We sell field instruments by catalogue to fire services, hazardous-materials teams and rescue schools.
They want readings from a gas leak or a collapsed building before anyone walks in, and ask us for a sensor robot that a small drone can drop there. It need not drive about once it has landed.

1. It survives a drop of 122 m onto hard ground or rubble, in any attitude, and works afterwards.
2. In a 5 m/s wind it drifts no more than 60 m on the way down.
3. It weighs no more than 1.1 kg and measures no more than 650 mm across in any direction.
4. It comes apart and goes together by hand, and packs in a case 550 mm long inside.
5. It reports oxygen, carbon monoxide, hydrogen sulphide, combustible gas, air pressure, humidity, temperature and position. It can look all round however it lies, one live view at a time.
6. It takes our four stocked plug-in gas cells, each 20 mm across and 16.6 mm high. Customers change them every two years with ordinary hand tools.
7. Data reach a laptop 600 m away over open ground, and units relay for one another.
8. It runs from a 7.4 V rechargeable pack, draws at most 1.7 W, and lasts 4 hours on data or 75 minutes with video. It charges from our 15 V adapter with a 5.5 x 2.1 mm plug.
9. It works outdoors in rain, from -20 to +50 °C, and is easy to spot in rubble.
10. We expect to sell 200 a year. This is a premium product: survival comes before cost, but tooling must suit that number.

We have a general instrument maker's shop and regular suppliers for casting, sheet metal, machining, moulding, printing, composites, wire work, rubber, foam, woodwork and electronics.

**Design reasoning**

**What the fall asks**

1. **Design for 16 m/s.** I estimate the drag area of a light open body of 1.25 kg, coefficient included, at 0.08 to 0.12 m². It levels off at √(2 x 1.25 x 9.81 / (1.2 x 0.08)) = 16 m/s, or 13 m/s at the larger area. The landing must absorb 1.25 x 16² / 2 = 160 J.

2. **Stop it with an open frame.** A parachute at 5 m/s takes 24 s to fall 122 m and drifts about 120 m in the stated wind. A foam ball that gives 153 mm of travel at 70% crush needs 219 mm of foam round a 101 mm core. That is 82 litres, or 1.6 kg at 20 g/l, and it buries the cameras. I choose a tensegrity: six rods float in a net of tendons, and a sensor pod hangs at the centre. The frame is mostly air, and the pod has 153 mm to sink before it meets a flat floor.

**Keeping rods and pod apart**

3. **Three parallel pairs of rods, square to one another.** The pairs stand 194, 190 and 210 mm apart. Twenty-four outer tendons join the nodes, four at each. Eight more hold the pod, two at each of four eyes. They pull on the first two pairs only, so the third stands wider. The 131 mm pod clears the nearest rod sleeve by 97 - 65.5 - 12.5 = 19 mm. The two sleeves are soft TPU and sit over the pod's poles.

**Springs that are too small for the landing**

4. **A spring for tension, a nylon loop for the blow.** At 30 N, 24 outer springs of 520 N/m and eight pod springs of 740 N/m store 21 + 5 = 26 J, far short of 160 J. Larger springs would cost mass. Each spring therefore hides a slack nylon check loop, which comes taut after 4 to 11 mm.
   - Outer tendon: 1.0 mm cord, holding 4 x 420 x 0.69 (bends) x 0.87 (wet) = 1010 N, against an estimated 900 N.
   - Pod tendon: 1.5 mm cord, holding 4 x 930 x 0.65 x 0.87 = 2100 N, against an estimated 1800 N.
   - At 900 N and 19 N/mm, one outer tendon stores 21 J, so eight hard-pulled ones match the landing.
   - Cord loops link through 7075 ring thimbles, so that none bends round another.

**The rod that the pod strikes**

5. **Carbon tube, doubled in the middle.** The pod's worst blow equals an estimated steady 1300 N at mid-span. Over the 486 mm between cord washers that is 158 N·m. A plain 14.5 x 12.7 mm tube (123 mm³) would see 1280 MPa, above its 1200. A bonded 12.5 x 11 mm tube, 240 mm long, raises the section to 189 mm³ and lowers the stress to 835 MPa. At the doubler's end the plain tube sees 650 x 123 / 123 = 650 MPa. A 7075 tube of 20 x 1.2 mm would only just reach yield and weigh 94 g against 37 g, or 340 g more per robot. All six rods are doubled, because in one attitude or another the pod can strike any of them.

**Nodes that come apart**

6. **Metal in the load path, soft plastic outside it.** A 7075 washer, 25 x 3 mm, has five countersunk holes for the cords. It is clamped between a thin M5 nut and a hexagon node nut, whose 9.4 mm spigot slips into a bonded insert in the rod. Net tension seats the joint, and an O-ring holds it while the net is slack. At 1800 N the washer's web shears over two planes of about 7.4 mm², at 122 MPa. A moulded TPU bumper covers each node. At the third pair each washer has a hole to spare. Through one of them goes a lifting loop of 1.5 mm cord for the drone's hook, since a makeshift tie could let the robot drop on someone. It holds 2 x 930 x 0.65 x 0.87 = 1050 N against a weight of 12 N, and reaches about 40 mm past the bumper.

**A pod that is soft outside and carries load inside**

7. **Skin, foam, core.** A TPU skin lies on 13.6 mm of polypropylene bead foam round a nylon core. If the pod meets the floor at 6 m/s it brings 0.51 x 6² / 2 = 9 J; the foam takes an estimated 18 J in 10 mm. Cameras, switch, jack and weather probe are clamped in the skin and retreat with it through windows in the core.

8. **Eyes bolted to the core.** The skin carries no tendon pull. Two eyes sit in the central deck and one in each crown, each for up to an estimated 2800 N. Three M3 screws hold each crown, at 930 N each, through aluminium bushes into hexagon spacers.

9. **Printed core, moulded skin.** Deck, crowns and battery lid are sintered PA12, because 200 sets do not repay moulds for cups, ribs and closed gas ducts. The skin is moulded, because its seal depends on accurate widths: a 1.6 mm EPDM tongue in a 1.2 mm groove is squeezed by 25%, whatever the gap at the seam.

**Seeing, smelling and reporting**

10. **Six cameras, three in each half, 53° from the pole.** They face outward much like the faces of a cube, with one half turned by 22° about the pole. A switch powers only the one in view.

11. **Gas cells in pin sockets.** Two membrane-covered vents lead by ducts to the four cells, so they sample outside air and not the pod's own.

12. **Supply and leads.** A 0.65 Ah pack at 7.4 V holds 4.8 Wh. It feeds a fuse, a slide switch and step-down converters. A blocking diode keeps the charge jack dead. All wiring stays in the pod: camera leads have a slack bight, and leads to the halves are 60 mm over length so that they plug in with a half lifted. The data radio is a 900 MHz mesh. It may land in explosive gas, so pack, switch, boards, cameras, weather probe and radios must be made intrinsically safe to IEC 60079-11 and certified, which may cost mass.

**Making**

- Bought: carbon tubes, cord, thimbles, crimps, screws, cameras, cells and pack.
- Turned: inserts, node nuts, cord washers, bushes and eyes. Edges that touch a cord are tumbled smooth.
- Moulded: bumpers, skins, foam liners and seam seal. The skins draw along the pole axis.
- Sintered: deck, crowns and lid.
- Coiled: springs, with closed end loops.
- Cut: sleeves, gaskets and battery pads.
- Reflowed: three FR4 circuit boards.

**Assembly and service**

1. Fit inserts, spacers, seam seal and two eyes to the deck, then battery, lid and the main and video boards.
2. Build each half complete with its eye and cameras; one also takes the gas board and its cells. Plug in its leads, and fit three screws and their plugs.
3. Make the net slack on the bench round bare washers and the pod, and splice the lifting loop through its washer. Add bumpers and node nuts.
4. Bond doublers and inserts into the rods. Draw each pair of nodes apart and slip the rod in.
5. For service, take out the two rods that stand 190 mm apart, pull three plugs, undo three screws, and let the half hang on its two tendons. No cord is untied.

**Check against the brief**

1. Drop of 122 m: missed until the rods, the eye seats and the pod's protection from stones are settled; then to be tested, including hot and at -20 °C. Outer cords have about a tenth in hand. If bending and thrust peak together, a rod may pass its 1200 MPa. Both together must be worked out, and the doubler thickened or lengthened until the rod bears them, which adds mass. A heavier robot lands faster and pulls harder, so cords and core must be worked out again at its final mass. The printed core reaches an estimated 44 of 48 MPa, and the rim of the deck's eye holes may yield. PA12 weakens in heat, which uses up that margin, so deck and crowns need thicker eye seats or metal plates under the eyes. At 16 m/s the pod may touch the floor. On rubble the drop is missed: a stone between the rods may meet the pod at up to 16 m/s, with 0.51 x 16² / 2 = 65 J against the foam's 18 J. The pod needs a guard or thicker foam, which adds mass.
2. Drift: at most about 10.3 s x 5 = 52 m by calculation; to be tested.
3. Mass: missed. Rods and nodes 490 g, tendons 250 g and pod 510 g make 1.25 kg. I keep the doublers and the foam. I ask the buyer: may it weigh 1.25 kg, and what the changes named here add? Size: met, about 575 mm, or 615 mm with the lifting loop drawn out.
4. Case: met; the longest piece is a 474 mm rod. Hand assembly: to be tested; at rest the net pulls about 50 N along a rod at a node.
5. Sensors: all are fitted, with a satellite receiver on the main board for position; its reception inside the pod is to be tested. All-round view: to be tested with the chosen lens. Use in a gas leak: missed until the electrics are intrinsically safe and certified; their currents, stored energy and surface heat have yet to be worked out. Until then the robot stays out of explosive gas.
6. Gas cells: they plug in, and hex keys reach every screw on the way to them. Two rods must come out first, so a change by the customer is to be tested.
7. Range of 600 m: to be tested. Relaying: the mesh radio is chosen for it; to be tested with several units.
8. Voltage: met. Charging: met from 0 to 40 °C; outside that the charger stops, to spare the pack. Power: missed with video. The rails take 0.2 x 3.3 + 0.2 x 5 = 1.66 W, and through converters of an estimated 90% the pack gives 1.66 / 0.9 = 1.84 W, which is to be measured. I ask the buyer: may it draw that with video? While the radio sends, the rails would carry 0.45 x 3.3 + 0.2 x 5 = 2.5 W. The controller therefore rests the video in each burst, which leaves 0.45 x 3.3 = 1.49 W, and caps the sending power where the pack gives 1.7 W; picture and range may suffer. Running time: video needs 2.3 Wh and data 2.9 Wh of the 4.8; to be tested at -20 °C.
9. Rain: to be tested. Heat: to be tested; after 75 minutes of video the core is an estimated 10 K above the air, which at +50 °C leaves nothing to the cells' 60 °C. There the controller rests the video, so in hot sun, which the estimate leaves out, the 75 minutes are missed. The core needs a better path for its heat, or the video less power. Visibility: yellow skin, bumpers and sleeves; to be tested in rubble.
10. Volume: not shown; six moulded pieces need tools, whose cost at 200 robots a year must be worked out before release.

Five changes stay open, and the model that follows has none of them: spark protection, the rods' final doublers, stronger eye seats, the pod's protection from stones and a cooler core. They and the buyer's answers on mass and power hold up its release.

design.py (build123d, millimetres) builds the pieces and their assembly, and ends with product, the parts list, where each made piece names the folder of its shop programs. Its other words: bodies: what moves as one, the first standing still; joins: how the copies of a body hold; joints: a tree, each at 0 in the pose drawn; after: joints that move first; holds_by: the pair that keeps a setting, or hand, or load; flexible: thin and springy; stops: copies that meet at the end of a range; springs: their two ends; cables: drawn only; order: each copy with the way it comes from, and how far; show: about six seconds of the product at work; slack: loose by nature, but captive; bends: pressed aside as the other moves; in_place: wound, tied or threaded where it sits; yearly: how many are made in a year; spec: the ratings, loads, sizes and flows of such a product; turn: leaves its place by turning. Part 1 of 3:

FILE: design.py
"""Six-rod tensegrity sensor robot: a passive landing frame with a camera and gas-sensor pod hung at its centre."""
import math
from collections import namedtuple

from build123d import *


# ---------------------------------------------------------------- frame
TUBE_L, TUBE_D, TUBE_BORE = 470, 14.5, 12.7
DOUBLER_L, DOUBLER_D, DOUBLER_BORE, DOUBLER_EDGE = 240, 12.5, 11, 0.3  # a second tube inside the middle of each rod, where the pod strikes
PAIR_AB, PAIR_CD, PAIR_EF = 194, 190, 210  # between parallel rods; the pod's tendons draw A to D inward
SLEEVE_D, SLEEVE_L = 25, 26
SLEEVE_GRIP = 0.6

# ---------------------------------------------------------------- node; heights count from the cord washer's underside
FLANGE_T = 2
INSERT_D, INSERT_L, INSERT_BORE = 12.5, 18, 9.5
RELIEF_D, RELIEF_L, DRILL_POINT = 10.8, 9.5, 140  # past the node's spigot the insert is drilled out
NODE_NUT_AF, NODE_NUT_T = 13, 4.5
SPIGOT_D, SPIGOT_L = 9.4, 10
O_RING, O_GROOVE_D, O_GROOVE_W, O_GROOVE_Z = (7, 1.5), 7.1, 2, 11  # keeps a node on its rod while the tendons are slack
BOLT_D, BOLT_L, BOLT_CLEAR = 5, 14, 5.3
M5_NUT_AF, M5_NUT_T, M5_WASHER_D, M5_WASHER_T = 8, 2.5, 10, 1  # ISO 4035, ISO 7089
M5_HEAD, M3_HEAD, M2_HEAD = (9.5, 2.75, 3), (5.7, 1.65, 2), (4, 1.6, 1.3)  # diameter, height and socket; ISO 7380, and ISO 7045 for M2
WASHER_D, WASHER_T, WASHER_EDGE = 25, 3, 0.7
CORD_HOLES, CORD_HOLE_D, CORD_HOLE_R, CORD_SINK_D = 5, 3, 8.3, 4
BUMPER_D, BUMPER_H, BUMPER_WAIST, BUMPER_EDGE = 37.5, 19, 4, 1.5  # a ball with two flats, widest at its waist
BUMPER_LAP, BUMPER_FLOOR, BUMPER_WALL, BUMPER_RIB = 0.5, 5.3, 1.5, 1
WELL_MOUTH_D, WELL_FLOOR_D = 15, 12
SLIT_W, SLIT_H = 3, 7
DRAFT, SHUT_OFF = 2, 3
LEAD_IN = 0.5

NODE_Z = TUBE_L / 2 + FLANGE_T + NODE_NUT_T
BUMPER_Z = WASHER_T - BUMPER_LAP
WEB_R = (CORD_HOLE_R + CORD_HOLE_D / 2 + WASHER_D / 2) / 2  # the metal that a cord loop wraps

# ---------------------------------------------------------------- tendons: loop, spring, loop; inside each spring a check loop links the two
# The springs tension the net and take small knocks. After 4 to 11 mm more the check loops come taut, and the nylon, which stretches 30%, takes the landing:
# 19 N/mm in an outer tendon and 57 N/mm in a pod tendon, with no load on the hooks but the spring's own.
# Every loop has two turns, and meets the next on a thimble. Round metal of D across, cord of d keeps 1 - 0.5 / sqrt(D / d) of its strength, and wet 87% of that.
# The rated drop of 122 m ends at 13 to 16 m/s. At 16 m/s, in the worst attitude:
#   outer tendon  900 N; it holds 4 x 420 x 0.69 x 0.87 = 1010 N wet; its spring sees 30 N (730 MPa in the coils, 1380 in the hooks, against 1010 and 1580)
#   pod tendon   1800 N; it holds 4 x 930 x 0.65 x 0.87 = 2100 N wet; its spring sees 30 N (650 and 1240 MPa, against 1000 and 1550)
#   anchor       2800 N; 44 MPa in a crown and 40 in the deck, against 48; only the rim of the anchor's hole in the deck yields
#   rod           the pod strikes one in every landing, on the length that its doubler backs
#   pod           slowed at 5.9 km/s2; it keeps off a flat floor to 13 m/s, and at 16 m/s meets it in one landing of fifty, at 6 m/s or less, on its liner
Spring = namedtuple("Spring", "outer wire coils free fitted")  # lengths between the hooks
OUTER_SPRING = Spring(6.5, 0.9, 73, 96, None)  # 520 N/m in music wire; it sits at 13 to 17 N, by its place in the net
POD_SPRING = Spring(8, 1, 40, 90, 108)  # 740 N/m, 13 N
Thimble = namedtuple("Thimble", "piece bore seat rim width")  # diameters of its hole, of its groove's floor, and over all
Crimp = namedtuple("Crimp", "piece length wall throat")  # throat: from the thimble's centre
Cord = namedtuple("Cord", "d newtons hook_wire thimble crimp")
OUTER_CORD = Cord(1, 420, OUTER_SPRING.wire, Thimble("Thimble", 3.2, 4.8, 6.4, 2.6), Crimp("Crimp", 10, 0.5, 8))
POD_CORD = Cord(1.5, 930, POD_SPRING.wire, Thimble("Pod thimble", 4.2, 6.6, 9, 3.6), Crimp("Pod crimp", 14, 0.8, 11))
TURN_PITCH, WAIST, KNOT = 0.9, 1.1, 1.6  # in cords: between a loop's two turns, between its legs in the sleeve, and across the melted stopper knot on each end
CHECK_SLACK, CHECK_PLAY = 8, 0.5  # how far a spring stretches alone; in cords, how loosely the slack check loop lies round a thimble
WASHER_WEB, EYE_WEB, EYE_SEAT = 1.7, 2.2, 42  # radius of the metal that a loop wraps; degrees from an eye's tip to each of its two loops
SHORT_LOOP, LONG_LOOP, SEAM_NODE_LOOP, POLE_NODE_LOOP = 52, 106.5, 35, 42
LIFT_NODE, LIFT_LOOP = "E1", 75  # the drone's hook takes a loop of pod cord, in the hole that no tendon uses
# Each outer tendon runs from the node of its short loop to the node of its long one. End 1 of a rod is the upper.
# All 24 have the same spring and check loop, which stand here as three pieces each, for the three lengths that they are drawn out to
OUTER_TENDONS = {
    "Outer spring AC": ["A1 C1", "A1 D1", "A2 C1", "A2 D1", "C2 B1", "B1 D2", "B2 C2", "B2 D2"],
    "Outer spring AE": ["A1 E1", "E2 A1", "A2 F1", "F2 A2", "E1 B1", "E2 B1", "F1 B2", "F2 B2"],
    "Outer spring CE": ["C1 E1", "C1 F1", "C2 E1", "C2 F1", "D1 E2", "D1 F2", "E2 D2", "F2 D2"],
}
POD_TENDONS = {"Seam loop": ["A1 top", "B1 top", "A2 bottom", "B2 bottom"], "Pole loop": ["C1 left", "D1 left", "C2 right", "D2 right"]}

# ---------------------------------------------------------------- pod; z is its pole axis, and each half has its pole at +z
# Cameras, screws and anchors are evenly spaced round that axis
# From outside in: a soft skin, 13 mm of foam, and a rigid core that carries anchors, battery, boards and gas cells.
# Cameras, switch, jack and probe are clamped in the skin, and retreat with it through windows in the core.
POD_R = 65.5
POD_WALL, SQUEEZE = 1.6, 0.3  # in its wells and dimples the skin is the gasket of all that is clamped in it
DOME_WALL = 1.1  # between them it only lies on the foam
# The seam seal is a loose rubber tongue in a groove of each rim, which squeezes it across by 25% and is 80% filled. The squeeze depends on two moulded widths
# only (0.4 +- 0.2); the gap between the rims (+- 0.6) only changes how deep the tongue sits (3.5 +- 0.3 in each). The tongue also keeps the rims in line when one is struck.
SEAM_GAP, RIM_T, GROOVE_W, GROOVE_Z = 0.7, 3.7, 1.2, 6.2
SEAL_T, SEAL_Z, SEAL_FLAT_R, SEAL_DISC_D, SEAL_DRAFT = 1.6, 3.8, 61.7, 29, 0.5  # round each seam anchor's well the tongue is a flat disc
LINER_Z, STROKE = 0.5, 10  # where the foam begins, and how far it crushes
CAMERA_TILT = 53  # from the pole
Dimple = namedtuple("Dimple", "d floor_d floor_r")
CAMERA_DIMPLE, SCREW_DIMPLE, THUMB_DENT = Dimple(24, 10, 59.5), Dimple(20, 8, 61), Dimple(14, 8, 63.5)
THUMB_DENT_AT = (55, -38)  # from the sensor half's pole, and round it
SCREW_R, SCREW_WELL_D, SCREW_WELL_Z = 46, 12, 39
SCREW_BORE_D, SCREW_PLUG = 7.4, (8.3, 4)  # under its plug a bore leads down to the screw, which lies beneath the foam
SHELL_SCREW_L, M3_CAP = 16, (5.5, 3, 2.5)  # ISO 4762: diameter, height and socket of its head
BUSH_L, BUSH_FLANGE_D, BUSH_FLANGE_T, BUSH_GROOVE_D, BUSH_HEAD_D = 4, 10, 1.4, 5.6, 6.8
SPACER_AF, SPACER_L, SPACER_THREAD_L, BOND = 5.5, 30, 10, 0.1  # a hexagon spacer through the deck takes the screws of both halves, and is their dowel
SLOT_L, SLOT_W, SLOT_DRAFT = 20, 8, 8
Half = namedtuple("Half", "camera screw slot slot_r slot_z key windows")  # azimuths of the first camera, the first screw and the slot; of its crown's key and first windows
RADIO_HALF = Half(36, 16, 73, 30, 53, 88, (70, 102))
SENSOR_HALF = Half(46, -16, -81, 22, 51, 150, (16, 74))
VENT, MEMBRANE, MEMBRANE_T = (15, 6), (20, 11), 0.3  # the sensor half's slot is a gas vent, and has a twin opposite
PANEL_R, PANEL_Z, JACK_AZ, PROBE_AZ = 28, 50.5, 220, 325  # wells for the 5.5 x 2.1 charge socket and the weather probe
PANEL_THREAD, PANEL_L, PANEL_FLANGE, PANEL_NUT = 8, 13, (10, 2), (11, 2)  # M8 x 1
BREATHER_AT, BREATHER_WELL_D, BREATHER_HOLE_D, BREATHER_D = (23, 272, 58), 5, 2, 7  # radius, azimuth and height of a well with a membrane, which keeps pressure off the seam

# anchors: each eye's tip lies 10 mm under the mouth of its well, which is the liner's whole stroke
ANCHOR_MOUTH_D = 22
ANCHOR_WELL_D, ANCHOR_SEAT_R, ANCHOR_NUT_R = 12, 42.5, 31
EYE_D, EYE_HOLE_D, EYE_SINK_D, EYE_T, EYE_HEIGHT = 11, 4.8, 5.8, 4, 6.5
EYE_FLANGE_T, EYE_GROOVE_D, EYE_COLLAR_D, EYE_COLLAR_T = 1, 10, 11.8, 0.8  # the skin grips in the groove like a grommet, under a collar that fills its well
EYE_THREAD, EYE_SHANK, EYE_THREAD_L, EYE_SPIGOT_D, EYE_SPIGOT_L = 5, 17.5, 7.5, 7, 7.5
EYE_STEP = (EYE_SPIGOT_D - EYE_THREAD) / 2
EYE_NUT = (8, 5, 11.8, 1)  # ISO 4161: across flats, height, and its flange
ANCHOR_PAD_R = ANCHOR_SEAT_R + EYE_FLANGE_T  # the inside of a well's floor

# core: a deck on the seam and a crown in each half
FIT = 0.3  # play between sintered pieces
THIN = 1.6
CORE_R, CORE_WALL, DECK_WALL, DECK_Z = 50.5, 1.8, 1.2, 9
ANCHOR_BLOCK, NUT_WINDOW = (33, 23), (21, 3.5)  # a block's width at the tray and at the rim; the width and corner of the window for the spanner
LEAD_WAY_R, LEAD_WAY_W, LEAD_WAYS = 43.5, 6, {35: 7, 63: 11, 151: 7, 279: 7, 297: 9}  # azimuth and length of each hole for a plug
POWDER_HOLE_D, POWDER_HOLES = 8, (45, 110, 205, 335)
BATTERY = (31, 58, 12)
PAD_T, PAD_SET, PAD_CORNER = 2, 1.4, 3  # foam of gaskets, free and squeezed
CUSHION_T, CUSHION_SET, EDGE_PAD_L, BATTERY_LEAD_X = 3, 2.1, 22, -11.5  # foam on all six sides of the battery
TRAY, TRAY_WALL = tuple(size + 2 * CUSHION_SET for size in BATTERY), 2
BLOCK_RIB = (25, 14, 6)  # over and under each block: its length at foot and crest, and its thickness
BOSS_D, BOARD_HOLES, BOARD_Z = 8, (48, 46), 12
COLUMN_D, LEG_Z, KEY = 10.4, 20.5, (6, 3)
LEG_SOCKET_D, LEG_HOLE_D = 6.9, 4  # three legs, 80 mm apart, all go on
SCREW_HEAD_Z, BORE_FLOOR_Z = LEG_Z + BUSH_L, LEG_Z + BUSH_FLANGE_T
M3_CLEAR, M3_INSERT_D, INSERT_DEPTH, INSERT_ROOM = 3.4, 4, 6, 2
RETREAT = 1.5  # play round what the skin carries
CAP_R, CAP_Z, CAP_SLOPE = 13, 52, 35  # a low cone on each crown bears the hoop tension round the anchor's well
RADIO_HUB, RADIO_RIB_T = (15, 26), 4.5  # the hub's diameter at the nut and at the dome
CUP_PLAY, CUP_WALL, SENSOR_PIER_W, PIER_ROOT_R = 0.45, 2.4, 14.5, 9
PIER_W, PIER_R, PIER_Z, FOOT_D = 18, 28, 17, 13  # a pier joins each leg to the ribs and the dome: its width, how far in and down it reaches, and the leg's foot
CAMERA_W, CAMERA_L, LENS_D, LOCK_RING_D, LOCK_RING_T = 14, 9, 7, 9, 1.5  # M7 x 0.35 lens thread
CAMERA_SEAT_R = CAMERA_DIMPLE.floor_r - POD_WALL
CAMERA_POCKET, LINER_LEDGE_Z = (34, 52), 25  # the liner's openings
WINDOW_TILT, WINDOW_D = 64, 15  # they lighten a crown and let the heat out
SWITCH_BODY, SWITCH_FLANGE, SWITCH_HOLES = (11, 6, 8), (21, 9, 2.5), 15
KNOB_W, KNOB_H, SWITCH_THROW, SWITCH_SCREW = 3, 4.5, 3, (2, 4)
BOARD_SCREW_L, LID_SCREW_L = 6, 10

# boards and what they carry
PCB_T, PCB_HOLE_D = 1.6, 3.2
MAIN_BOARD_D = 81
VIDEO_BOARD, VIDEO_BOARD_CORNER = (58, 56), 5
GAS_BOARD_D, GAS_POST_R, GAS_POST_AZ, GAS_EAR_D, GAS_Z = 58, 32, 14, 9, 23.5
CAN_D, CAN_H, CAN_PITCH, CAN_AZ = 20, 16.6, 23.5, 45  # 4-series gas sensors
CAN_FACE_D, CAN_PORT_D, CAN_GASKET_D = 14, 12, 18  # where the gas goes in, and the foam ring round that, inside and outside
PIN_CIRCLE, PIN_D, PIN_L = 13.5, 1.5, 4.3
CAN_PINS = {"Oxygen sensor": (-90, 90), "Carbon monoxide sensor": (-90, 0, 90), "Pellistor": (-90, 0, 90), "Hydrogen sulphide sensor": (-90, 0, 90)}
PIN_SOCKET_D, PIN_SOCKET_L, PIN_SOCKET_FLANGE, PIN_HOLE_D = 2.2, 4.5, (2.8, 0.5), 2.3  # the cells bear no soldering, and are changed every two years
SENSOR_ROOF_Z = GAS_Z + PIN_SOCKET_FLANGE[1] + CAN_H + PAD_SET
DUCT_W, DUCT_H, VENT_SEAT_Z = 5, 2, 47.5
TRANSMITTER, TRANSMITTER_AT = (15, 13, 2.5), (15, 0)
RADIO_AERIAL, RADIO_AERIAL_AT, AERIAL_SOCKET_L = (5, 24), (13, 315, 45), 8  # diameter and length; radius, azimuth and height of its tip
VIDEO_AERIAL, VIDEO_AERIAL_AT = (4, 22), (43.5, 325, 7.4)
# Side-entry sockets at the boards' edges: x and y of the mouth, and the azimuth that it faces
MAIN_SOCKET_R, GAS_SOCKET_R, GAS_SOCKET_AZ = 38.5, 27.5, 290
MAIN_SOCKETS = {name: (MAIN_SOCKET_R * math.cos(math.radians(az)), MAIN_SOCKET_R * math.sin(math.radians(az)), az)
                for name, az in (("battery", 207), ("video", 63), ("gas", 297))}
VIDEO_SOCKETS = {"camera 1": (28, -13, 0), "camera 2": (-28, -12, 180), "camera 3": (3, 27, 90), "camera 4": (13, 27, 90), "camera 5": (-28, 12, 180), "camera 6": (2, -27, 270),
                 "link": (13, -27, 270)}
GAS_SOCKET = (GAS_SOCKET_R * math.cos(math.radians(GAS_SOCKET_AZ)), GAS_SOCKET_R * math.sin(math.radians(GAS_SOCKET_AZ)), GAS_SOCKET_AZ)
SWITCH_SOCKET, CHARGE_SOCKET, PROBE_SOCKET, AERIAL_SOCKET, RADIO_AT = (4, 31), (-17, -17), (6.5, -31), (5.3, -13.9), (21, 0)  # top-entry sockets and the radio module on the main board

BASE = (Align.CENTER, Align.CENTER, Align.MIN)
TOP = (Align.CENTER, Align.CENTER, Align.MAX)
FLIP = Rot(180, 0, 0)
HALF_TURNS, THIRDS, QUARTERS = (0, 180), (0, 120, 240), (0, 90, 180, 270)


def radial(polar, azimuth):
    """A frame at the pod's centre whose z points outward."""
    return Rot(0, 0, azimuth) * Rot(0, polar, 0)


def around(radius, azimuth, z=0):
    return Rot(0, 0, azimuth) * Pos(radius, 0, z)


def cameras(half):
    return [radial(CAMERA_TILT, half.camera + k) for k in THIRDS]


def screws(half, radius=SCREW_R, z=0):
    return [around(radius, half.screw + k, z) for k in THIRDS]


def spacers():
    return [Pos(place.position) for place in screws(RADIO_HALF)]


def slots(half, z=0):
    """The frames of a half's slots, with x along their length: one for the switch, or two for the gas."""
    return [around(half.slot_r, half.slot + k, z) * Rot(0, 0, 90) for k in (HALF_TURNS if half is SENSOR_HALF else (0,))]


def board_holes(z=0):
    return [Pos(x * BOARD_HOLES[0] / 2, y * BOARD_HOLES[1] / 2, z) for x in (1, -1) for y in (1, -1)]


def panel_wells(half, z=0):
    """The frames of the charge jack and the weather probe."""
    return [around(PANEL_R, azimuth, z) for azimuth in (JACK_AZ, PROBE_AZ) if half is RADIO_HALF]


def breathers(half):
    """The frame under the radio half's breather."""
    return [around(*BREATHER_AT[:2])] if half is RADIO_HALF else []


def seam_anchors(r=0):
    return [radial(90, azimuth) * Pos(0, 0, r) for azimuth in HALF_TURNS]


def aerial_place(tip, z=0):
    """The frame of an aerial, from its tip in a socket toward its lead."""
    return around(*tip) * FLIP * Pos(0, 0, z)


def edge_pads():
    """Frames on the battery's edges, with z outward: two on each side, and one on each end beside the leads."""
    width, length, _ = BATTERY
    sides = [Pos(side * width / 2, y * length / 4) * Rot(0, 0, 90 * side) * Rot(90, 0, 0) for side in (1, -1) for y in (1, -1)]
    return sides + [Pos((width - EDGE_PAD_L) / 2 * (end < 0), end * length / 2) * Rot(-90 * end, 0, 0) for end in (1, -1)]


def slope(height, angle=DRAFT):
    return height * math.tan(math.radians(angle))


def turned(*corners):
    """The solid of revolution about z of an outline of (radius, z) corners."""
    with BuildPart() as solid:
        with BuildSketch(Plane.XZ):
            Polygon(*corners, align=None)
        revolve(axis=Axis.Z)
    return solid.part


def drafted_slot(length, width, z0, z1, angle):
    """A slot of that size at z0, which widens toward z1."""
    with BuildPart() as solid:
        for z, grow in ((z0, 0), (z1, 2 * slope(abs(z1 - z0), angle))):
            with BuildSketch(Plane.XY.offset(z)):
                SlotOverall(length + grow, width + grow)
        loft(ruled=True)
    return solid.part


def dome(radius, above=0, below=POD_R):
    """The part of a ball about the origin that lies between two heights."""
    with BuildPart() as solid:
        with BuildSketch(Plane.XZ):
            Circle(radius)
            with Locations((0, above)):
                Rectangle(radius, below - above, align=(Align.MIN, Align.MIN), mode=Mode.INTERSECT)
        revolve(axis=Axis.Z)
    return solid.part


# ================================================================ rods and nodes
def make_rod():
    with BuildPart() as rod:
        Cylinder(TUBE_D / 2, TUBE_L)
        Hole(TUBE_BORE / 2)
    return rod.part


def make_rod_doubler():
    """Bonded with toughened epoxy: a gauge rod pushes it through the wetted bore to the tube's middle, before the inserts go in."""
    with BuildPart() as doubler:
        Cylinder(DOUBLER_D / 2, DOUBLER_L)
        chamfer(doubler.edges().filter_by(GeomType.CIRCLE), DOUBLER_EDGE)
        Hole(DOUBLER_BORE / 2)
    return doubler.part


def make_rod_sleeve():
    with BuildPart() as sleeve:
        Cylinder(SLEEVE_D / 2, SLEEVE_L)
        Hole((TUBE_D - SLEEVE_GRIP) / 2)
    return sleeve.part


def make_rod_insert():
    """Bonded in the tube, whose end lies at z = 0."""
    with BuildPart() as insert:
        Cylinder(TUBE_D / 2, FLANGE_T, align=BASE)
        Cylinder(INSERT_D / 2, INSERT_L, align=TOP)
        chamfer(insert.edges().sort_by(Axis.Z)[0], LEAD_IN)
        with Locations((0, 0, FLANGE_T)):
            CounterSinkHole(INSERT_BORE / 2, INSERT_BORE / 2 + LEAD_IN, counter_sink_angle=90)
        with Locations((0, 0, RELIEF_L - INSERT_L)):
            Cylinder(RELIEF_D / 2, RELIEF_L, align=TOP, mode=Mode.SUBTRACT)
            Cone(RELIEF_D / 2, 0, slope(RELIEF_D / 2, 90 - DRILL_POINT / 2), align=BASE, mode=Mode.SUBTRACT)
    return insert.part


def make_node_nut():
    """Clamps the cord washer at z = 0; its spigot slips into the rod insert, so the rods come out for packing."""
    with BuildPart() as nut:
        with BuildSketch():
            RegularPolygon(NODE_NUT_AF / 2, 6, major_radius=False)
        extrude(amount=-NODE_NUT_T)
        Cylinder(SPIGOT_D / 2, NODE_NUT_T + SPIGOT_L, align=TOP)
        chamfer(nut.edges().sort_by(Axis.Z)[0], LEAD_IN)
        add(make_ring(O_GROOVE_D, SPIGOT_D + 1, -O_GROOVE_Z - O_GROOVE_W / 2, -O_GROOVE_Z + O_GROOVE_W / 2), mode=Mode.SUBTRACT)
        Hole(BOLT_D / 2)
    return nut.part


def make_o_ring():
    with BuildPart() as ring:
        Torus(sum(O_RING) / 2, O_RING[1] / 2)
    return ring.part


def cord_holes(radius):
    """Frames on a node's five cord ways; the first faces the parallel rod."""
    return [around(radius, 180 + k * 360 / CORD_HOLES) for k in range(CORD_HOLES)]


def make_cord_washer():
    with BuildPart() as washer:
        Cylinder(WASHER_D / 2, WASHER_T, align=BASE)
        chamfer(washer.edges().filter_by(GeomType.CIRCLE), WASHER_EDGE)
        Hole(BOLT_CLEAR / 2)
        for face in (Pos(0, 0, WASHER_T), FLIP):
            with Locations([face * hole for hole in cord_holes(CORD_HOLE_R)]):
                CounterSinkHole(CORD_HOLE_D / 2, CORD_SINK_D / 2, counter_sink_angle=90)
    return washer.part


def bumper_skin():
    """The bumper's outside, with the well for the bolt's head."""
    with BuildPart() as skin:
        with BuildSketch(Plane.XZ) as section:
            with Locations((0, BUMPER_WAIST)):
                Circle(BUMPER_D / 2)
            Rectangle(BUMPER_D, BUMPER_H, align=(Align.MIN, Align.MIN), mode=Mode.INTERSECT)
            Polygon((0, BUMPER_FLOOR), (WELL_FLOOR_D / 2, BUMPER_FLOOR), (WELL_MOUTH_D / 2, BUMPER_H), (0, BUMPER_H), align=None, mode=Mode.SUBTRACT)
            fillet([v for v in section.vertices() if v.X > WELL_FLOOR_D / 2 + 0.1], BUMPER_EDGE)
        revolve(axis=Axis.Z)
    return skin.part


def make_bumper():
    """Cored out from below. Five grooves, each between two ribs, turn the cords back out through slits in the skirt."""
    slit_from, ring = CORD_HOLE_R - CORD_HOLE_D / 2, BUMPER_D / 2 - BUMPER_WALL
    with BuildPart() as hollow:
        with BuildSketch(Plane.XZ):
            with Locations((0, BUMPER_WAIST)):
                Circle(ring - slope(BUMPER_WAIST))
            Polygon((slit_from, 0), (ring, 0), (ring - slope(BUMPER_WAIST), BUMPER_WAIST), (slit_from, BUMPER_WAIST), align=None)
            Polygon((slit_from, 0), (BUMPER_D, 0), (BUMPER_D, BUMPER_H), (WELL_MOUTH_D / 2 + BUMPER_WALL, BUMPER_H), align=None, mode=Mode.INTERSECT)
            Rectangle(BUMPER_D, BUMPER_H - BUMPER_WALL, align=(Align.MIN, Align.MIN), mode=Mode.INTERSECT)  # the crown keeps a whole wall
        revolve(axis=Axis.Z)
    with BuildPart() as chambers:
        add(hollow.part)
        with BuildSketch(Plane.XY.offset(-1)):
            with Locations(cord_holes(WELL_FLOOR_D / 2)):
                Rectangle(BUMPER_D / 2, SLIT_W + 2 * BUMPER_RIB, align=(Align.MIN, Align.CENTER))
        extrude(amount=BUMPER_H + 1, taper=-DRAFT / 2, mode=Mode.SUBTRACT)
    with BuildPart() as skirt:
        add(make_ring(2 * ring - BUMPER_WALL, 2 * BUMPER_D, 0, SLIT_H))
        add(hollow.part)
    with BuildPart() as grooves:
        with BuildSketch():
            with Locations(cord_holes(WELL_FLOOR_D / 2)):
                Rectangle(BUMPER_D / 2, SLIT_W, align=(Align.MIN, Align.CENTER))
        extrude(amount=BUMPER_H, taper=DRAFT / 2)
        add(skirt.part, mode=Mode.INTERSECT)
    with BuildPart() as bumper:
        add(bumper_skin())
        add([chambers.part, grooves.part], mode=Mode.SUBTRACT)
        Cylinder(WASHER_D / 2 + 0.1, BUMPER_LAP, align=BASE, mode=Mode.SUBTRACT)
        with BuildSketch(Plane.XY.offset(BUMPER_LAP)):
            RegularPolygon(M5_NUT_AF / 2 + 0.2, 6, major_radius=False)
        extrude(amount=M5_NUT_T, taper=DRAFT / 2, mode=Mode.SUBTRACT)
        Hole(BOLT_CLEAR / 2)
    return bumper.part


# ================================================================ tendons
def extension_spring(spring):
    """As fitted, along z from one hook's wire to the other's."""
    mean = spring.outer - spring.wire
    with BuildPart() as part:
        with Locations((0, 0, spring.fitted / 2)):
            Cylinder(spring.outer / 2, spring.fitted - 2 * (mean - spring.wire))
            Hole(spring.outer / 2 - spring.wire)
        with Locations((0, 0, mean / 2), (0, 0, spring.fitted - mean / 2)):
            Torus(mean / 2, spring.wire / 2, rotation=(90, 0, 0))
        Box(2 * spring.outer, 2 * spring.outer, spring.fitted, align=BASE, mode=Mode.INTERSECT)
    return part.part


def make_outer_spring(piece):
    return extension_spring(OUTER_SPRINGS[piece])


def make_pod_spring():
    return extension_spring(POD_SPRING)


def thimble_place(loop):
    """A loop's thimble, whose hole bears on the spring's hook."""
    return Pos(0, 0, loop.length - (loop.cord.thimble.bore - loop.cord.hook_wire) / 2) * Rot(0, 0, loop.twist) * Rot(90, 0, 0)


def crimp_place(loop):
    """The middle of the sleeve that closes a loop, and keeps it on its thimble."""
    return Pos(0, 0, thimble_place(loop).position.Z - loop.cord.crimp.throat - loop.cord.crimp.length / 2) * Rot(0, 0, loop.twist)


def two_turns(d, pitch, waist, *bights):
    """Two turns of cord side by side about the xz plane. Each bight is its centre's z, its radius, and the z where its legs have closed to the waist."""
    throats = [throat for _, _, throat in bights]
    with BuildSketch() as outline:
        Polygon(*[(side * waist / 2, z) for side, z in zip((-1, 1, 1, -1), sorted(2 * throats))], align=None)
        for z, radius, throat in bights:
            with BuildLine():
                angle = math.atan2(throat - z, waist / 2) - math.copysign(math.acos(radius / math.hypot(throat - z, waist / 2)), throat - z)
                x, y = radius * math.cos(angle), z + radius * math.sin(angle)
                ThreePointArc((x, y), (0, z - math.copysign(radius, throat - z)), (-x, y))
                Polyline((-x, y), (-waist / 2, throat), (waist / 2, throat), (x, y))
            make_face()
        fillet([corner for corner in outline.vertices() if min(abs(corner.Y - throat) for throat in throats) < 0.01], 2 * d)
    with BuildPart() as cord:
        with BuildSketch(Plane((waist / 2, 0, sum(throats) / 2))):
            with GridLocations(0, pitch, 1, 2):
                Circle(d / 2)
        sweep(path=Plane.XZ * outline.sketch.wire())
    return cord.part


def make_cord_loop(loop):
    """Twice round its seat at the origin and its thimble at the far end. Its ends lap in the sleeve, and so carry a quarter of the tendon's pull."""
    d, thimble, crimp = loop.cord.d, loop.cord.thimble, loop.cord.crimp
    sleeve_z = crimp_place(loop).position.Z
    turns = two_turns(d, TURN_PITCH * d, WAIST * d, (0, loop.bight, sleeve_z - crimp.length / 2 - d / 2),
                      (thimble_place(loop).position.Z, (thimble.seat + d) / 2, sleeve_z + crimp.length / 2 + d / 2))
    with BuildPart() as part:
        if loop.twist:  # its legs change places in the sleeve
            add(turns.split(Plane.XY.offset(sleeve_z - d), Keep.BOTTOM))
            add(turns.split(Plane.XY.offset(sleeve_z + d), Keep.TOP), rotation=(0, 0, loop.twist))
            with Locations((0, 0, sleeve_z)):
                Cylinder(0.8 * d, 4 * d)
        else:
            add(turns)
        with Locations(crimp_place(loop) * Pos(0, (TURN_PITCH + 0.35) * d)):
            Cylinder(d / 2, crimp.length + KNOT * d)
            with Locations([(0, 0, end * (crimp.length + KNOT * d) / 2) for end in (1, -1)]):
                Cylinder(KNOT * d / 2, KNOT * d)  # the knots
    return part.part


def make_check_loop(cord, spring):
    """Twice through its spring and both thimbles, a turn on each side of the hooks, and spliced endless."""
    # Most of its slack lies inside the coils, where it is drawn straight
    d, thimble = cord.d, cord.thimble
    radius = (thimble.width + d) / 2 + CHECK_PLAY * d
    z, coil_z = radius - (thimble.bore - spring.wire) / 2, spring.outer - 2 * spring.wire + d
    with BuildPart() as part:
        add(two_turns(d, spring.wire + d, WAIST * d, (z, radius, coil_z), (spring.fitted - z, radius, spring.fitted - coil_z)))
        with Locations((WAIST * d / 2, 0, spring.fitted / 2)):
            Box(d / 2, spring.wire + d, 8 * d)  # the stitches that lock the splice
    return part.part


def make_lifting_loop():
    """One turn round a washer's web at the origin, out along z for the drone's hook, and spliced endless."""
    radius = WASHER_WEB + POD_CORD.d / 2
    with BuildSketch() as outline:
        with Locations((0, LIFT_LOOP / 2)):
            SlotOverall(LIFT_LOOP + 2 * radius, 2 * radius, rotation=90)
    with BuildPart() as cord:
        with BuildSketch(Plane((radius, 0, LIFT_LOOP / 2))):
            Circle(POD_CORD.d / 2)
        sweep(path=Plane.XZ * outline.sketch.wire())
    return cord.part


def make_crimp(cord):
    """As pressed, round the four legs of a loop and the lap of its ends."""
    d, wall = cord.d, cord.crimp.wall
    wide, high = (WAIST + 1) * d, (2 * TURN_PITCH + 1) * d
    with BuildPart() as crimp:
        with BuildSketch():
            with Locations((0, (high - wide) / 2)):
                RectangleRounded(wide + 2 * wall, high + 2 * wall, d / 2 + wall)
                RectangleRounded(wide, high, d / 2, mode=Mode.SUBTRACT)
        extrude(amount=cord.crimp.length / 2, both=True)
    return crimp.part


def make_thimble(cord):
    """A closed ring: a cord loop lies in its groove, and the check loop bends round its full section."""
    _, bore, seat, rim, width = cord.thimble
    with BuildPart() as thimble:
        with BuildSketch(Plane.XZ):
            with Locations((bore / 2 + rim / 2, 0)):
                SlotOverall(rim, width)
            Rectangle(rim, width, mode=Mode.INTERSECT)
            with Locations((seat / 2, 0)):
                RectangleRounded(rim, (TURN_PITCH + 1) * cord.d, cord.d / 2, align=(Align.MIN, Align.CENTER), mode=Mode.SUBTRACT)
        revolve(axis=Axis.Z)
    return thimble.part


def make_anchor_eye():
    """Its flange bears on the core at z = 0, its spigot takes the side pull, and the eye lies in the xz plane."""
    collar_z = EYE_FLANGE_T + POD_WALL
    with BuildPart() as eye:
        with BuildSketch(Plane.XZ):
            with BuildLine():
                side = Polyline((0, EYE_HEIGHT + EYE_D / 2), (0, -EYE_SHANK), (EYE_THREAD / 2 - LEAD_IN, -EYE_SHANK), (EYE_THREAD / 2, LEAD_IN - EYE_SHANK),
                                (EYE_THREAD / 2, -EYE_SPIGOT_L - EYE_STEP), (EYE_SPIGOT_D / 2, -EYE_SPIGOT_L), (EYE_SPIGOT_D / 2, 0),
                                (EYE_D / 2, 0), (EYE_D / 2, EYE_FLANGE_T), (EYE_GROOVE_D / 2, EYE_FLANGE_T), (EYE_GROOVE_D / 2, collar_z), (EYE_COLLAR_D / 2, collar_z),
                                (EYE_COLLAR_D / 2, collar_z + EYE_COLLAR_T), (EYE_D / 2, collar_z + EYE_COLLAR_T), (EYE_D / 2, EYE_HEIGHT))
                RadiusArc(side @ 1, side @ 0, -EYE_D / 2)
            make_face()
        revolve(axis=Axis.Z)
        with Locations((0, 0, collar_z + EYE_COLLAR_T)), GridLocations(0, EYE_T + EYE_D, 1, 2):
            Box(2 * EYE_D, EYE_D, EYE_D, align=BASE, mode=Mode.SUBTRACT)
        with Locations([Pos(0, 0, EYE_HEIGHT) * Rot(turn, 0, 0) * Pos(0, 0, EYE_T / 2) for turn in (90, -90)]):
            CounterSinkHole(EYE_HOLE_D / 2, EYE_SINK_D / 2, depth=EYE_T, counter_sink_angle=90)
            Cone(EYE_SINK_D / 2, EYE_SINK_D / 2 + 1, 1, align=BASE, mode=Mode.SUBTRACT)  # the countersink's run-out in the collar
    return eye.part


def make_screw_bush():
    """Stands on a crown's leg at z = 0, and takes a shell screw's head. The skin grips in its groove, and carries none of the screw's force."""
    with BuildPart() as bush:
        add(turned((0, 0), (BUSH_FLANGE_D / 2, 0), (BUSH_FLANGE_D / 2, BUSH_FLANGE_T), (BUSH_GROOVE_D / 2, BUSH_FLANGE_T), (BUSH_GROOVE_D / 2, BUSH_FLANGE_T + POD_WALL),
                   (BUSH_HEAD_D / 2, BUSH_FLANGE_T + POD_WALL), (BUSH_HEAD_D / 2, BUSH_L - LEAD_IN), (BUSH_HEAD_D / 2 - LEAD_IN, BUSH_L), (0, BUSH_L)))
        Hole(M3_CLEAR / 2)
    return bush.part


# ================================================================ pod shell and liner
def dimple(size, wall):
    """A conical dimple along z or, with a wall, the bulge that it makes inside."""
    rim = math.sqrt(POD_R**2 - size.d**2 / 4)
    flare = (size.d - size.floor_d) / 2 / (rim - size.floor_r)
    floor, radius = size.floor_r - wall, size.floor_d / 2 + wall / 2
    return turned((0, floor), (radius, floor), (radius + (POD_R + 1 - floor) * flare, POD_R + 1), (0, POD_R + 1))


def dimples(half, wall=0):
    """One round each camera, one round the mouth of each screw's well, and a dent for the thumb on the sensor half."""
    screw_tilt = math.degrees(math.asin(SCREW_R / POD_R))
    return [*[place * dimple(CAMERA_DIMPLE, wall) for place in cameras(half)], *[radial(screw_tilt, half.screw + k) * dimple(SCREW_DIMPLE, wall) for k in THIRDS],
            *([radial(*THUMB_DENT_AT) * dimple(THUMB_DENT, wall)] if half is SENSOR_HALF else [])]


def well(d, floor, angle=DRAFT, mouth=POD_R + 1):
    """A drafted round well from its floor out past the pod's skin."""
    return turned((0, floor), (d / 2, floor), (d / 2 + slope(mouth - floor, angle), mouth), (0, mouth))


def eye_hole():
    """The hole in the floor of an anchor's well, which grips the eye."""
    return well(EYE_GROOVE_D - SQUEEZE, ANCHOR_PAD_R, 0)


def anchor_well(wall=0):
    """Narrow where it lies in the core, and flared through the foam, so that the tendons leave it clear."""
    floor, throat = ANCHOR_PAD_R + POD_WALL - wall, ANCHOR_WELL_D / 2 + wall
    return turned((0, floor), (throat, floor), (throat + slope(CORE_R - floor), CORE_R), (ANCHOR_MOUTH_D / 2 + wall, POD_R + 1), (0, POD_R + 1))


def seam_line(out, lean, flat_lean=None):
    """What lies inside the seal's middle line, moved out by so much, above the seam; its sides lean inward by an angle, and its two flats may lean by another."""
    radius, flat = POD_R - RIM_T / 2 + out, SEAL_FLAT_R + out
    run, flat_run = slope(POD_R, lean), slope(POD_R, flat_lean or lean)
    with BuildPart() as inside:
        with BuildSketch(Plane.XZ):
            Polygon((-flat, 0), (flat, 0), (flat - flat_run, POD_R), (flat_run - flat, POD_R), align=None)
        extrude(amount=2 * POD_R, both=True)
        add(Rot(0, 0, 45) * turned((0, 0), (radius, 0), (radius - run, POD_R), (0, POD_R)), mode=Mode.INTERSECT)
    return inside.part


def tongue(width, height):
    """The upper half of the seal's tongue, or its groove: a band along the seam, which rises over each anchor's well."""
    with BuildPart() as band:
        with BuildSketch(Plane.YZ):
            Rectangle(3 * POD_R, 2 * height)
            Circle(SEAL_DISC_D / 2 + height - SEAL_Z)
        extrude(amount=2 * POD_R, both=True)
        add(seam_line(width / 2, SEAL_DRAFT), mode=Mode.INTERSECT)
        add(seam_line(-width / 2, -SEAL_DRAFT), mode=Mode.SUBTRACT)
    return band.part


def recesses(half, wall=0):
    """What is sunk into a half from outside and draws along its pole axis or, with a wall, the bulges that these make inside."""
    return [*dimples(half, wall), anchor_well(wall),
            *[place * well(SCREW_WELL_D + 2 * wall, SCREW_WELL_Z - wall) for place in screws(half)],
            *[place * well(SCREW_BORE_D + 2 * wall, BORE_FLOOR_Z + POD_WALL - wall, DRAFT / 2) for place in screws(half)],
            *[place * well(BREATHER_WELL_D + 2 * wall, BREATHER_AT[2] - wall) for place in breathers(half)],
            *[place * well(SCREW_WELL_D + 2 * wall, PANEL_Z - wall) for place in panel_wells(half)],
            *[place * drafted_slot(SLOT_L + 2 * wall, SLOT_W + 2 * wall, half.slot_z - wall, POD_R, SLOT_DRAFT) for place in slots(half)]]


def shell_skin(half):
    """A half's outside, with its dimples, wells and slots."""
    with BuildPart() as skin:
        add(dome(POD_R, SEAM_GAP / 2))
        add(recesses(half), mode=Mode.SUBTRACT)
    return skin.part


def shell(half):
    """Its rim thickens inward for the seal's groove, and has a plain notch at each seam anchor; all of it draws along the pole axis."""
    with BuildPart() as room:
        add(dome(POD_R - DOME_WALL))
        add(seam_line(-RIM_T / 2, SEAL_DRAFT), mode=Mode.INTERSECT)
        add(recesses(half, POD_WALL), mode=Mode.SUBTRACT)
    with BuildPart() as notch:
        add(anchor_well(POD_WALL + FIT))
        split(bisect_by=Plane.XY.offset(SEAL_FLAT_R), keep=Keep.BOTTOM)
        add(anchor_well())
    with BuildPart() as part:
        add(shell_skin(half))
        add(room.part, mode=Mode.SUBTRACT)
        add(tongue(GROOVE_W, GROOVE_Z), mode=Mode.SUBTRACT)
        with Locations(seam_anchors()):
            add(notch.part, mode=Mode.SUBTRACT)
        add(eye_hole(), mode=Mode.SUBTRACT)
        with Locations([place * Pos(0, 0, CAMERA_SEAT_R) for place in cameras(half)]):
            Cylinder(LENS_D / 2, POD_WALL, align=BASE, mode=Mode.SUBTRACT)
        with Locations(screws(half, z=BORE_FLOOR_Z)):
            Cylinder((BUSH_GROOVE_D - SQUEEZE) / 2, POD_WALL, align=BASE, mode=Mode.SUBTRACT)
    return part.part


def make_radio_shell():
    with BuildPart() as part:
        add(shell(RADIO_HALF))
        with Locations(slots(RADIO_HALF, RADIO_HALF.slot_z)):
            Box(KNOB_W + SWITCH_THROW + 1, KNOB_W + 1, POD_WALL, align=TOP, mode=Mode.SUBTRACT)
            with GridLocations(SWITCH_HOLES, 0, 2, 1):
                Cylinder((SWITCH_SCREW[0] + FIT) / 2, POD_WALL, align=TOP, mode=Mode.SUBTRACT)
        with Locations(panel_wells(RADIO_HALF, PANEL_Z)):
            Cylinder(PANEL_THREAD / 2, POD_WALL, align=TOP, mode=Mode.SUBTRACT)
        with Locations(around(*BREATHER_AT)):
            Cylinder(BREATHER_HOLE_D / 2, POD_WALL, align=TOP, mode=Mode.SUBTRACT)
    return part.part


def make_sensor_shell():
    with BuildPart() as part:
        add(shell(SENSOR_HALF))
        with Locations(slots(SENSOR_HALF)):
            add(drafted_slot(*VENT, SENSOR_HALF.slot_z - POD_WALL, SENSOR_HALF.slot_z, DRAFT), mode=Mode.SUBTRACT)
    return part.part


def make_seam_seal():
    """One endless ring: the tongue for both rims, and the wells of the two seam anchors; drawn free."""
    with BuildPart() as seal:
        add(tongue(SEAL_T, SEAL_Z))
        chamfer([edge for edge in seal.edges() if min(v.Z for v in edge.vertices()) > SEAL_Z - 0.01 and edge.length > 2 * SEAL_T], SQUEEZE)
        mirror(about=Plane.XY)
        with Locations(seam_anchors()):
            add(split(anchor_well(POD_WALL), Plane.XY.offset(SEAL_FLAT_R), Keep.BOTTOM, mode=Mode.PRIVATE))
            add([anchor_well(), eye_hole()], mode=Mode.SUBTRACT)
    return seal.part


def liner_skin(half):
    """A liner's outside. It follows the shell, and is open along the pole axis wherever the shell or what it carries reaches through."""
    inner, outer = CAMERA_POCKET
    bore = SCREW_WELL_D + 2 * POD_WALL + 1
    with BuildPart() as skin:
        add(dome(POD_R - DOME_WALL, LINER_Z))
        add(seam_line(-RIM_T / 2, DRAFT / 2, SHUT_OFF), mode=Mode.INTERSECT)
        add([anchor_well(POD_WALL), *dimples(half, POD_WALL)], mode=Mode.SUBTRACT)
        with BuildSketch():
            with PolarLocations((inner + outer) / 2, len(THIRDS), half.camera):
                RectangleRounded(outer - inner, CAMERA_W + RETREAT, 2)
            with Locations(*screws(half), *panel_wells(half)):
                Circle(bore / 2)
            with Locations(slots(half)):
                SlotOverall(SLOT_L + 2 * POD_WALL + 3, SLOT_W + 2 * POD_WALL + 3)
                if half is RADIO_HALF:  # the switch's opening joins a camera's
                    with Locations((-SLOT_L * 0.75, -2)):
                        Circle(SLOT_W / 2)
                if half is SENSOR_HALF:  # the vents' openings join the pole anchor's
                    Rectangle(ANCHOR_WELL_D, half.slot_r, align=(Align.CENTER, Align.MIN))
            for place in breathers(half):
                with Locations(place):
                    Circle(BREATHER_WELL_D / 2 + POD_WALL)
            if half is RADIO_HALF:  # here a screw stands so near each camera that their openings join
                with PolarLocations(SCREW_R - 2, len(THIRDS), (half.screw + half.camera) / 2):
                    Rectangle(SCREW_WELL_D + 1, SCREW_WELL_D + 2)
        extrude(amount=POD_R, taper=-DRAFT / 2, mode=Mode.SUBTRACT)
        with BuildSketch(Plane.XY.offset(LINER_LEDGE_Z)):  # no feather of foam is left outside a screw's opening
            with PolarLocations(SCREW_R, len(THIRDS), half.screw):
                Rectangle(POD_R / 2, bore + 3, align=(Align.MIN, Align.CENTER))
            if half is RADIO_HALF:
                with PolarLocations(SCREW_R, len(THIRDS), (half.screw + half.camera) / 2):
                    Rectangle(POD_R / 2, SCREW_WELL_D, align=(Align.MIN, Align.CENTER))
        extrude(amount=POD_R, taper=-DRAFT / 2, mode=Mode.SUBTRACT)
    return skin.part


def liner_room(half):
    """The room that a crown and the seal's two wells take in a liner."""
    with BuildPart() as room:
        add([place * anchor_well(POD_WALL) for place in seam_anchors()])
        add(seam_line(-RIM_T / 2, DRAFT / 2, SHUT_OFF), mode=Mode.INTERSECT)
        add(crown_skin(FIT))
        if half is SENSOR_HALF:
            add(duct_blocks(FIT))
    return room.part


def liner(half):
    """The crush layer: expanded polypropylene, 120 g/l. With its openings it takes 18 J in 10 mm; the pod brings 9 J at 6 m/s."""
    with BuildPart() as part:
        add(liner_skin(half))
        add(liner_room(half), mode=Mode.SUBTRACT)
    return part.part


def make_radio_liner():
    return liner(RADIO_HALF)


def make_sensor_liner():
    return liner(SENSOR_HALF)


def make_vent_membrane():
    with BuildPart() as membrane:
        with BuildSketch():
            SlotOverall(*MEMBRANE)
        extrude(amount=-MEMBRANE_T)
    return membrane.part

def make_breather():
    with BuildPart() as membrane:
        Cylinder(BREATHER_D / 2, MEMBRANE_T, align=TOP)
    return membrane.part


def make_vent_gasket():
    """Between a duct of the sensor crown and its membrane; drawn free."""
    with BuildPart() as gasket:
        with BuildSketch():
            SlotOverall(*MEMBRANE)
            SlotOverall(*VENT, mode=Mode.SUBTRACT)
        extrude(amount=PAD_T)
    return gasket.part


def make_sensor_gasket():
    """Between a gas sensor and its port in the crown; drawn free."""
    return make_ring(CAN_PORT_D, CAN_GASKET_D, 0, PAD_T)


# ================================================================ core
def insert_hole(d):
    """The hole for a heat-set insert, down from z = 0."""
    return turned((0, 0), (0, -INSERT_DEPTH - INSERT_ROOM), (d / 2, -INSERT_DEPTH - INSERT_ROOM), (d / 2, 0))


def led_in(d, depth):
    """A blind hole with a lead-in, from its mouth at z = 0 upward."""
    return turned((0, 0), (d / 2 + LEAD_IN, 0), (d / 2, LEAD_IN), (d / 2, depth), (0, depth))


def anchor_room():
    """What the core leaves free for an anchor along z: a stepped hole for its shank, a seat for its flange, and a recess for the skin's well."""
    thread, spigot, flange = ((d + FIT) / 2 for d in (EYE_THREAD, EYE_SPIGOT_D, EYE_D + FIT))
    step = ANCHOR_SEAT_R - EYE_SPIGOT_L - 2 * FIT
    with BuildPart() as room:
        add(turned((0, ANCHOR_NUT_R), (thread, ANCHOR_NUT_R), (thread, step - EYE_STEP), (spigot, step), (spigot, ANCHOR_SEAT_R - FIT), (spigot + FIT, ANCHOR_SEAT_R),
                   (flange, ANCHOR_SEAT_R), (flange, CORE_R), (0, CORE_R)))
        add(anchor_well(POD_WALL + FIT))
    return room.part


def key(half, play=0):
    """A tab on the deck's rim, which lets a crown go on one way only."""
    with BuildPart() as tab:
        with Locations(around(CORE_R - KEY[1] - 2 * play, half.key, DECK_Z - 1)):
            Box(2 * KEY[1], KEY[0] + 2 * play, KEY[1] + 1 + play, align=(Align.MIN, Align.CENTER, Align.MIN))
        add(dome(CORE_R + play), mode=Mode.INTERSECT)
    return tab.part


def make_deck():
    """A hollow ring of box section round the battery's tray. It holds two boards and the seam anchors, and takes the inward thrust of the crowns' legs."""
    width, length, depth = TRAY
    (at_tray, at_rim), (at_foot, at_crest, rib_t) = ANCHOR_BLOCK, BLOCK_RIB
    side = width / 2 + TRAY_WALL
    with BuildPart() as hollow:
        add(dome(CORE_R - DECK_WALL, CORE_WALL - depth / 2, DECK_Z - DECK_WALL))
        with BuildSketch():  # a solid block behind each anchor
            with PolarLocations(0, len(HALF_TURNS)):
                Polygon((width / 2, -at_tray / 2), (CORE_R, -at_rim / 2), (CORE_R, at_rim / 2), (width / 2, at_tray / 2), align=None)
        extrude(amount=DECK_Z, both=True, mode=Mode.SUBTRACT)
        with Locations([radial(90, azimuth) * Pos(0, 0, CORE_R) for azimuth in POWDER_HOLES]):
            Cylinder(POWDER_HOLE_D / 2, 4 * DECK_WALL)
    with BuildPart() as ribs:
        with BuildSketch(Plane.YZ.offset(ANCHOR_PAD_R - FIT)):
            Polygon(*[(y * long / 2, z * high) for y, z in ((1, 1), (-1, -1)) for long, high in
                      ((at_foot, depth / 2 - FIT), (at_crest, BOARD_Z - 2 * FIT), (-at_crest, BOARD_Z - 2 * FIT), (-at_foot, depth / 2 - FIT))], align=None)
        extrude(amount=-rib_t)
        mirror(about=Plane.YZ)
        with Locations(spacers()):
            Box(2 * FOOT_D, FOOT_D + 6 * FIT, 2 * BOARD_Z, mode=Mode.SUBTRACT)
    with BuildPart() as deck:
        add(dome(CORE_R, -DECK_Z, DECK_Z))
        add(hollow.part, mode=Mode.SUBTRACT)
        with Locations((0, 0, -depth / 2)):  # its underside lies level with the tray's mouth
            Cylinder(CORE_R - 2 * DECK_WALL, DECK_Z, align=TOP, mode=Mode.SUBTRACT)
        add([ribs.part, key(RADIO_HALF), FLIP * key(SENSOR_HALF)])
        with Locations(screws(RADIO_HALF)):  # a crown's legs stand on the columns, round the spacers
            Cylinder(COLUMN_D / 2, 2 * DECK_Z)
        with Locations(aerial_place(VIDEO_AERIAL_AT, -THIN)):
            Cylinder(VIDEO_AERIAL[0] / 2 + THIN, 2 * DECK_Z, align=BASE)
        with Locations(around(*VIDEO_AERIAL_AT[:2], -DECK_Z)):
            add(led_in(VIDEO_AERIAL[0] + FIT, DECK_Z + VIDEO_AERIAL_AT[2]), mode=Mode.SUBTRACT)
        with Locations((0, 0, -depth / 2)):  # battery tray, open below
            Box(width + 2 * TRAY_WALL, length + 2 * TRAY_WALL, depth + TRAY_WALL, align=BASE)
        with Locations(board_holes(-depth / 2)):
            Cylinder(BOSS_D / 2, depth / 2 + BOARD_Z, align=BASE)
        with Locations((0, 0, -depth / 2)), GridLocations(0, BOARD_HOLES[1], 1, 2):  # bars from boss to boss
            Box(BOARD_HOLES[0], BOSS_D - 2 * THIN, depth / 2 + BOARD_Z - 2 * FIT, align=BASE)
        Box(width, length, depth, mode=Mode.SUBTRACT)
        with BuildSketch(Plane.XY.offset(-depth / 2)):  # lead-in for the pads
            Rectangle(width + 2 * THIN - TRAY_WALL, length + 2 * THIN - TRAY_WALL)
        extrude(amount=TRAY_WALL, taper=30, mode=Mode.SUBTRACT)
        with BuildSketch(Plane((BATTERY_LEAD_X, -length / 2 - TRAY_WALL / 2, -depth / 4))):  # way up for the battery's plug
            SlotOverall(BOSS_D, LEAD_WAY_W)
        extrude(amount=depth, mode=Mode.SUBTRACT)
        with Locations((0, 0, depth / 2)):  # a finger pushes the battery out here
            Cylinder(width / 4, TRAY_WALL, align=BASE, mode=Mode.SUBTRACT)
        with Locations(*board_holes(BOARD_Z), *[FLIP * p for p in board_holes(depth / 2)]):
            add(insert_hole(M3_INSERT_D), mode=Mode.SUBTRACT)
        with Locations(seam_anchors()):
            add(anchor_room(), mode=Mode.SUBTRACT)
        with BuildSketch():  # holes for the nuts, the leads and the spacers, and a slot down which each well of the seal slides
            with PolarLocations(side, len(HALF_TURNS)):
                RectangleRounded(ANCHOR_NUT_R - side, *NUT_WINDOW, align=(Align.MIN, Align.CENTER))
            for azimuth, way_l in LEAD_WAYS.items():
                with Locations(around(LEAD_WAY_R, azimuth)):
                    SlotOverall(way_l, LEAD_WAY_W, rotation=90)
            with Locations(spacers()):
                RegularPolygon(SPACER_AF / 2 + BOND, 6, major_radius=False)
            with PolarLocations(ANCHOR_PAD_R - FIT, len(HALF_TURNS)):
                Rectangle(CORE_R, ANCHOR_WELL_D + 2 * (POD_WALL + 2 * FIT), align=(Align.MIN, Align.CENTER))
        extrude(amount=DECK_Z, both=True, mode=Mode.SUBTRACT)
    return deck.part


def make_battery_lid():
    """Shuts the tray at z = 0, and stands the video board off."""
    height = BOARD_Z - TRAY[2] / 2
    with BuildPart() as lid:
        Box(TRAY[0] + 2 * TRAY_WALL, TRAY[1] + 2 * TRAY_WALL, THIN, align=BASE)
        with GridLocations(0, BOARD_HOLES[1], 1, 2):  # bars from boss to boss
            Box(BOARD_HOLES[0], BOSS_D - 2 * THIN, height - FIT, align=BASE)
        with GridLocations(TRAY[0] + TRAY_WALL, 0, 2, 1):  # edge ribs
            Box(TRAY_WALL, TRAY[1] + 2 * TRAY_WALL, height - FIT, align=BASE)
        with Locations(board_holes()):
            Cylinder(BOSS_D / 2, height, align=BASE)
            Hole(M3_CLEAR / 2)
    return lid.part


def crown_skin(play=0):
    """A crown's outside, with so much round it."""
    top, foot = CAP_Z + play, ANCHOR_SEAT_R
    with BuildPart() as skin:
        add(dome(CORE_R + play))
        add(turned((0, foot), (CAP_R + play + slope(top - foot, 90 - CAP_SLOPE), foot), (CAP_R + play, top), (0, top)))
    return skin.part


def crown(half, frame):
    """A dome on three legs. The frame inside it leads the pole anchor's pull down to them, past the skin's screw bores."""
    with BuildPart() as room:
        add(dome(CORE_R - CORE_WALL))
        with Locations([radial(WINDOW_TILT, window + k) for window in half.windows for k in THIRDS]):
            Cylinder(WINDOW_D / 2, POD_R, align=BASE)
        add(frame, mode=Mode.SUBTRACT)
    with BuildPart() as legs:
        with Locations(screws(half, z=DECK_Z)):
            Cone(FOOT_D / 2, PIER_W / 2, LEG_Z - DECK_Z, align=BASE)
        add(dome(CORE_R - CORE_WALL / 2), mode=Mode.INTERSECT)
        with Locations(screws(half, z=DECK_Z)):
            Cone(FOOT_D / 2, COLUMN_D / 2, LEG_Z - DECK_Z, align=BASE)
        if half is RADIO_HALF:
            add(turned((0, 0), (MAIN_BOARD_D / 2 + FIT, 0), (MAIN_BOARD_D / 2 + FIT, BOARD_Z + PCB_T + FIT), (MAIN_BOARD_D / 2 - 4, PIER_Z), (0, PIER_Z)), mode=Mode.SUBTRACT)
    with BuildPart() as part:
        add(crown_skin())
        split(bisect_by=Plane.XY.offset(DECK_Z))
        add(room.part, mode=Mode.SUBTRACT)
        add(legs.part)
        with BuildSketch(*[place * Pos(0, 0, CAMERA_SEAT_R) for place in cameras(half)]):
            RectangleRounded(CAMERA_W + RETREAT, CAMERA_W + RETREAT, 2 * RETREAT)
        extrude(amount=-CAMERA_L - STROKE - RETREAT, mode=Mode.SUBTRACT)
        with Locations(screws(half, z=DECK_Z)):
            add(led_in(LEG_SOCKET_D, SPACER_L / 2 - DECK_Z + 3 * FIT), mode=Mode.SUBTRACT)
            Cylinder(LEG_HOLE_D / 2, LEG_Z - DECK_Z, align=BASE, mode=Mode.SUBTRACT)
        with Locations(screws(half)):
            add(well(SCREW_BORE_D + 2 * (POD_WALL + FIT), LEG_Z, DRAFT / 2), mode=Mode.SUBTRACT)
        add([key(half, FIT), anchor_room()], mode=Mode.SUBTRACT)
    return part.part


def radio_frame():
    """Three ribs, which run straight from the hub down to the piers, over the main board."""
    at_nut, at_dome = RADIO_HUB
    with BuildPart() as frame:
        with BuildSketch(*[place * Rot(90, 0, 0) for place in screws(RADIO_HALF, 0)]):
            Polygon((0, ANCHOR_NUT_R), (at_nut / 2, ANCHOR_NUT_R), (MAIN_BOARD_D / 2, PIER_Z), (CORE_R, PIER_Z), (CORE_R, CORE_R), (0, CORE_R), align=None)
        extrude(amount=RADIO_RIB_T / 2, both=True)
        with Locations(screws(RADIO_HALF, z=PIER_Z)):
            Cylinder(PIER_W / 2, CORE_R, align=BASE)
        with Locations((0, 0, ANCHOR_NUT_R)):
            Cone(at_nut / 2, at_dome / 2, CORE_R - ANCHOR_NUT_R, align=BASE)
    return frame.part


def make_radio_crown():
    with BuildPart() as part:
        add(crown(RADIO_HALF, radio_frame()))
        with Locations(aerial_place(RADIO_AERIAL_AT, -2 * CORE_WALL)):
            Cylinder(RADIO_AERIAL[0] / 2 + THIN, AERIAL_SOCKET_L + 2 * CORE_WALL, align=BASE)
        with Locations(around(*RADIO_AERIAL_AT) * Pos(0, 0, -AERIAL_SOCKET_L)):
            add(led_in(RADIO_AERIAL[0] + FIT, AERIAL_SOCKET_L), mode=Mode.SUBTRACT)
        with BuildSketch(Plane.XY.offset(LEG_Z)):
            with Locations(slots(RADIO_HALF)):
                SlotOverall(SWITCH_FLANGE[0] + RETREAT, SWITCH_FLANGE[1] + RETREAT)
            with Locations(panel_wells(RADIO_HALF)):
                Circle(PANEL_NUT[0] / 2 + RETREAT)
        extrude(amount=CORE_R, mode=Mode.SUBTRACT)
    return part.part


def duct_plan(skin=0):
    """A duct seen from the pole, with so much round it: a vent, and a flat channel from each of its ends to the port of a gas sensor."""
    vent = slots(SENSOR_HALF)[0]
    with BuildSketch() as plan:
        with Locations(vent):
            SlotOverall(VENT[0] + 2 * skin, VENT[1] + 2 * skin)
        for side in (1, -1):
            port, end = Vector(side * CAN_PITCH / 2, -CAN_PITCH / 2), (vent * Pos(side * (VENT[0] - VENT[1]) / 2, 0)).position
            SlotCenterPoint((port + end) / 2, port, DUCT_W + 2 * skin)
    return plan.sketch


def duct_blocks(play=0):
    """Each covers the whole of one duct, and is the seat of its vent's gasket."""
    with BuildPart() as block:
        with BuildSketch(Plane.XY.offset(SENSOR_ROOF_Z - 10 * play)):
            add(duct_plan(THIN + play))
            with Locations(slots(SENSOR_HALF)[0]):
                SlotOverall(MEMBRANE[0] + 2 * play, MEMBRANE[1] + 2 * play)
        extrude(amount=VENT_SEAT_Z - SENSOR_ROOF_Z + 11 * play)
    return [Rot(0, 0, turn) * block.part for turn in HALF_TURNS]
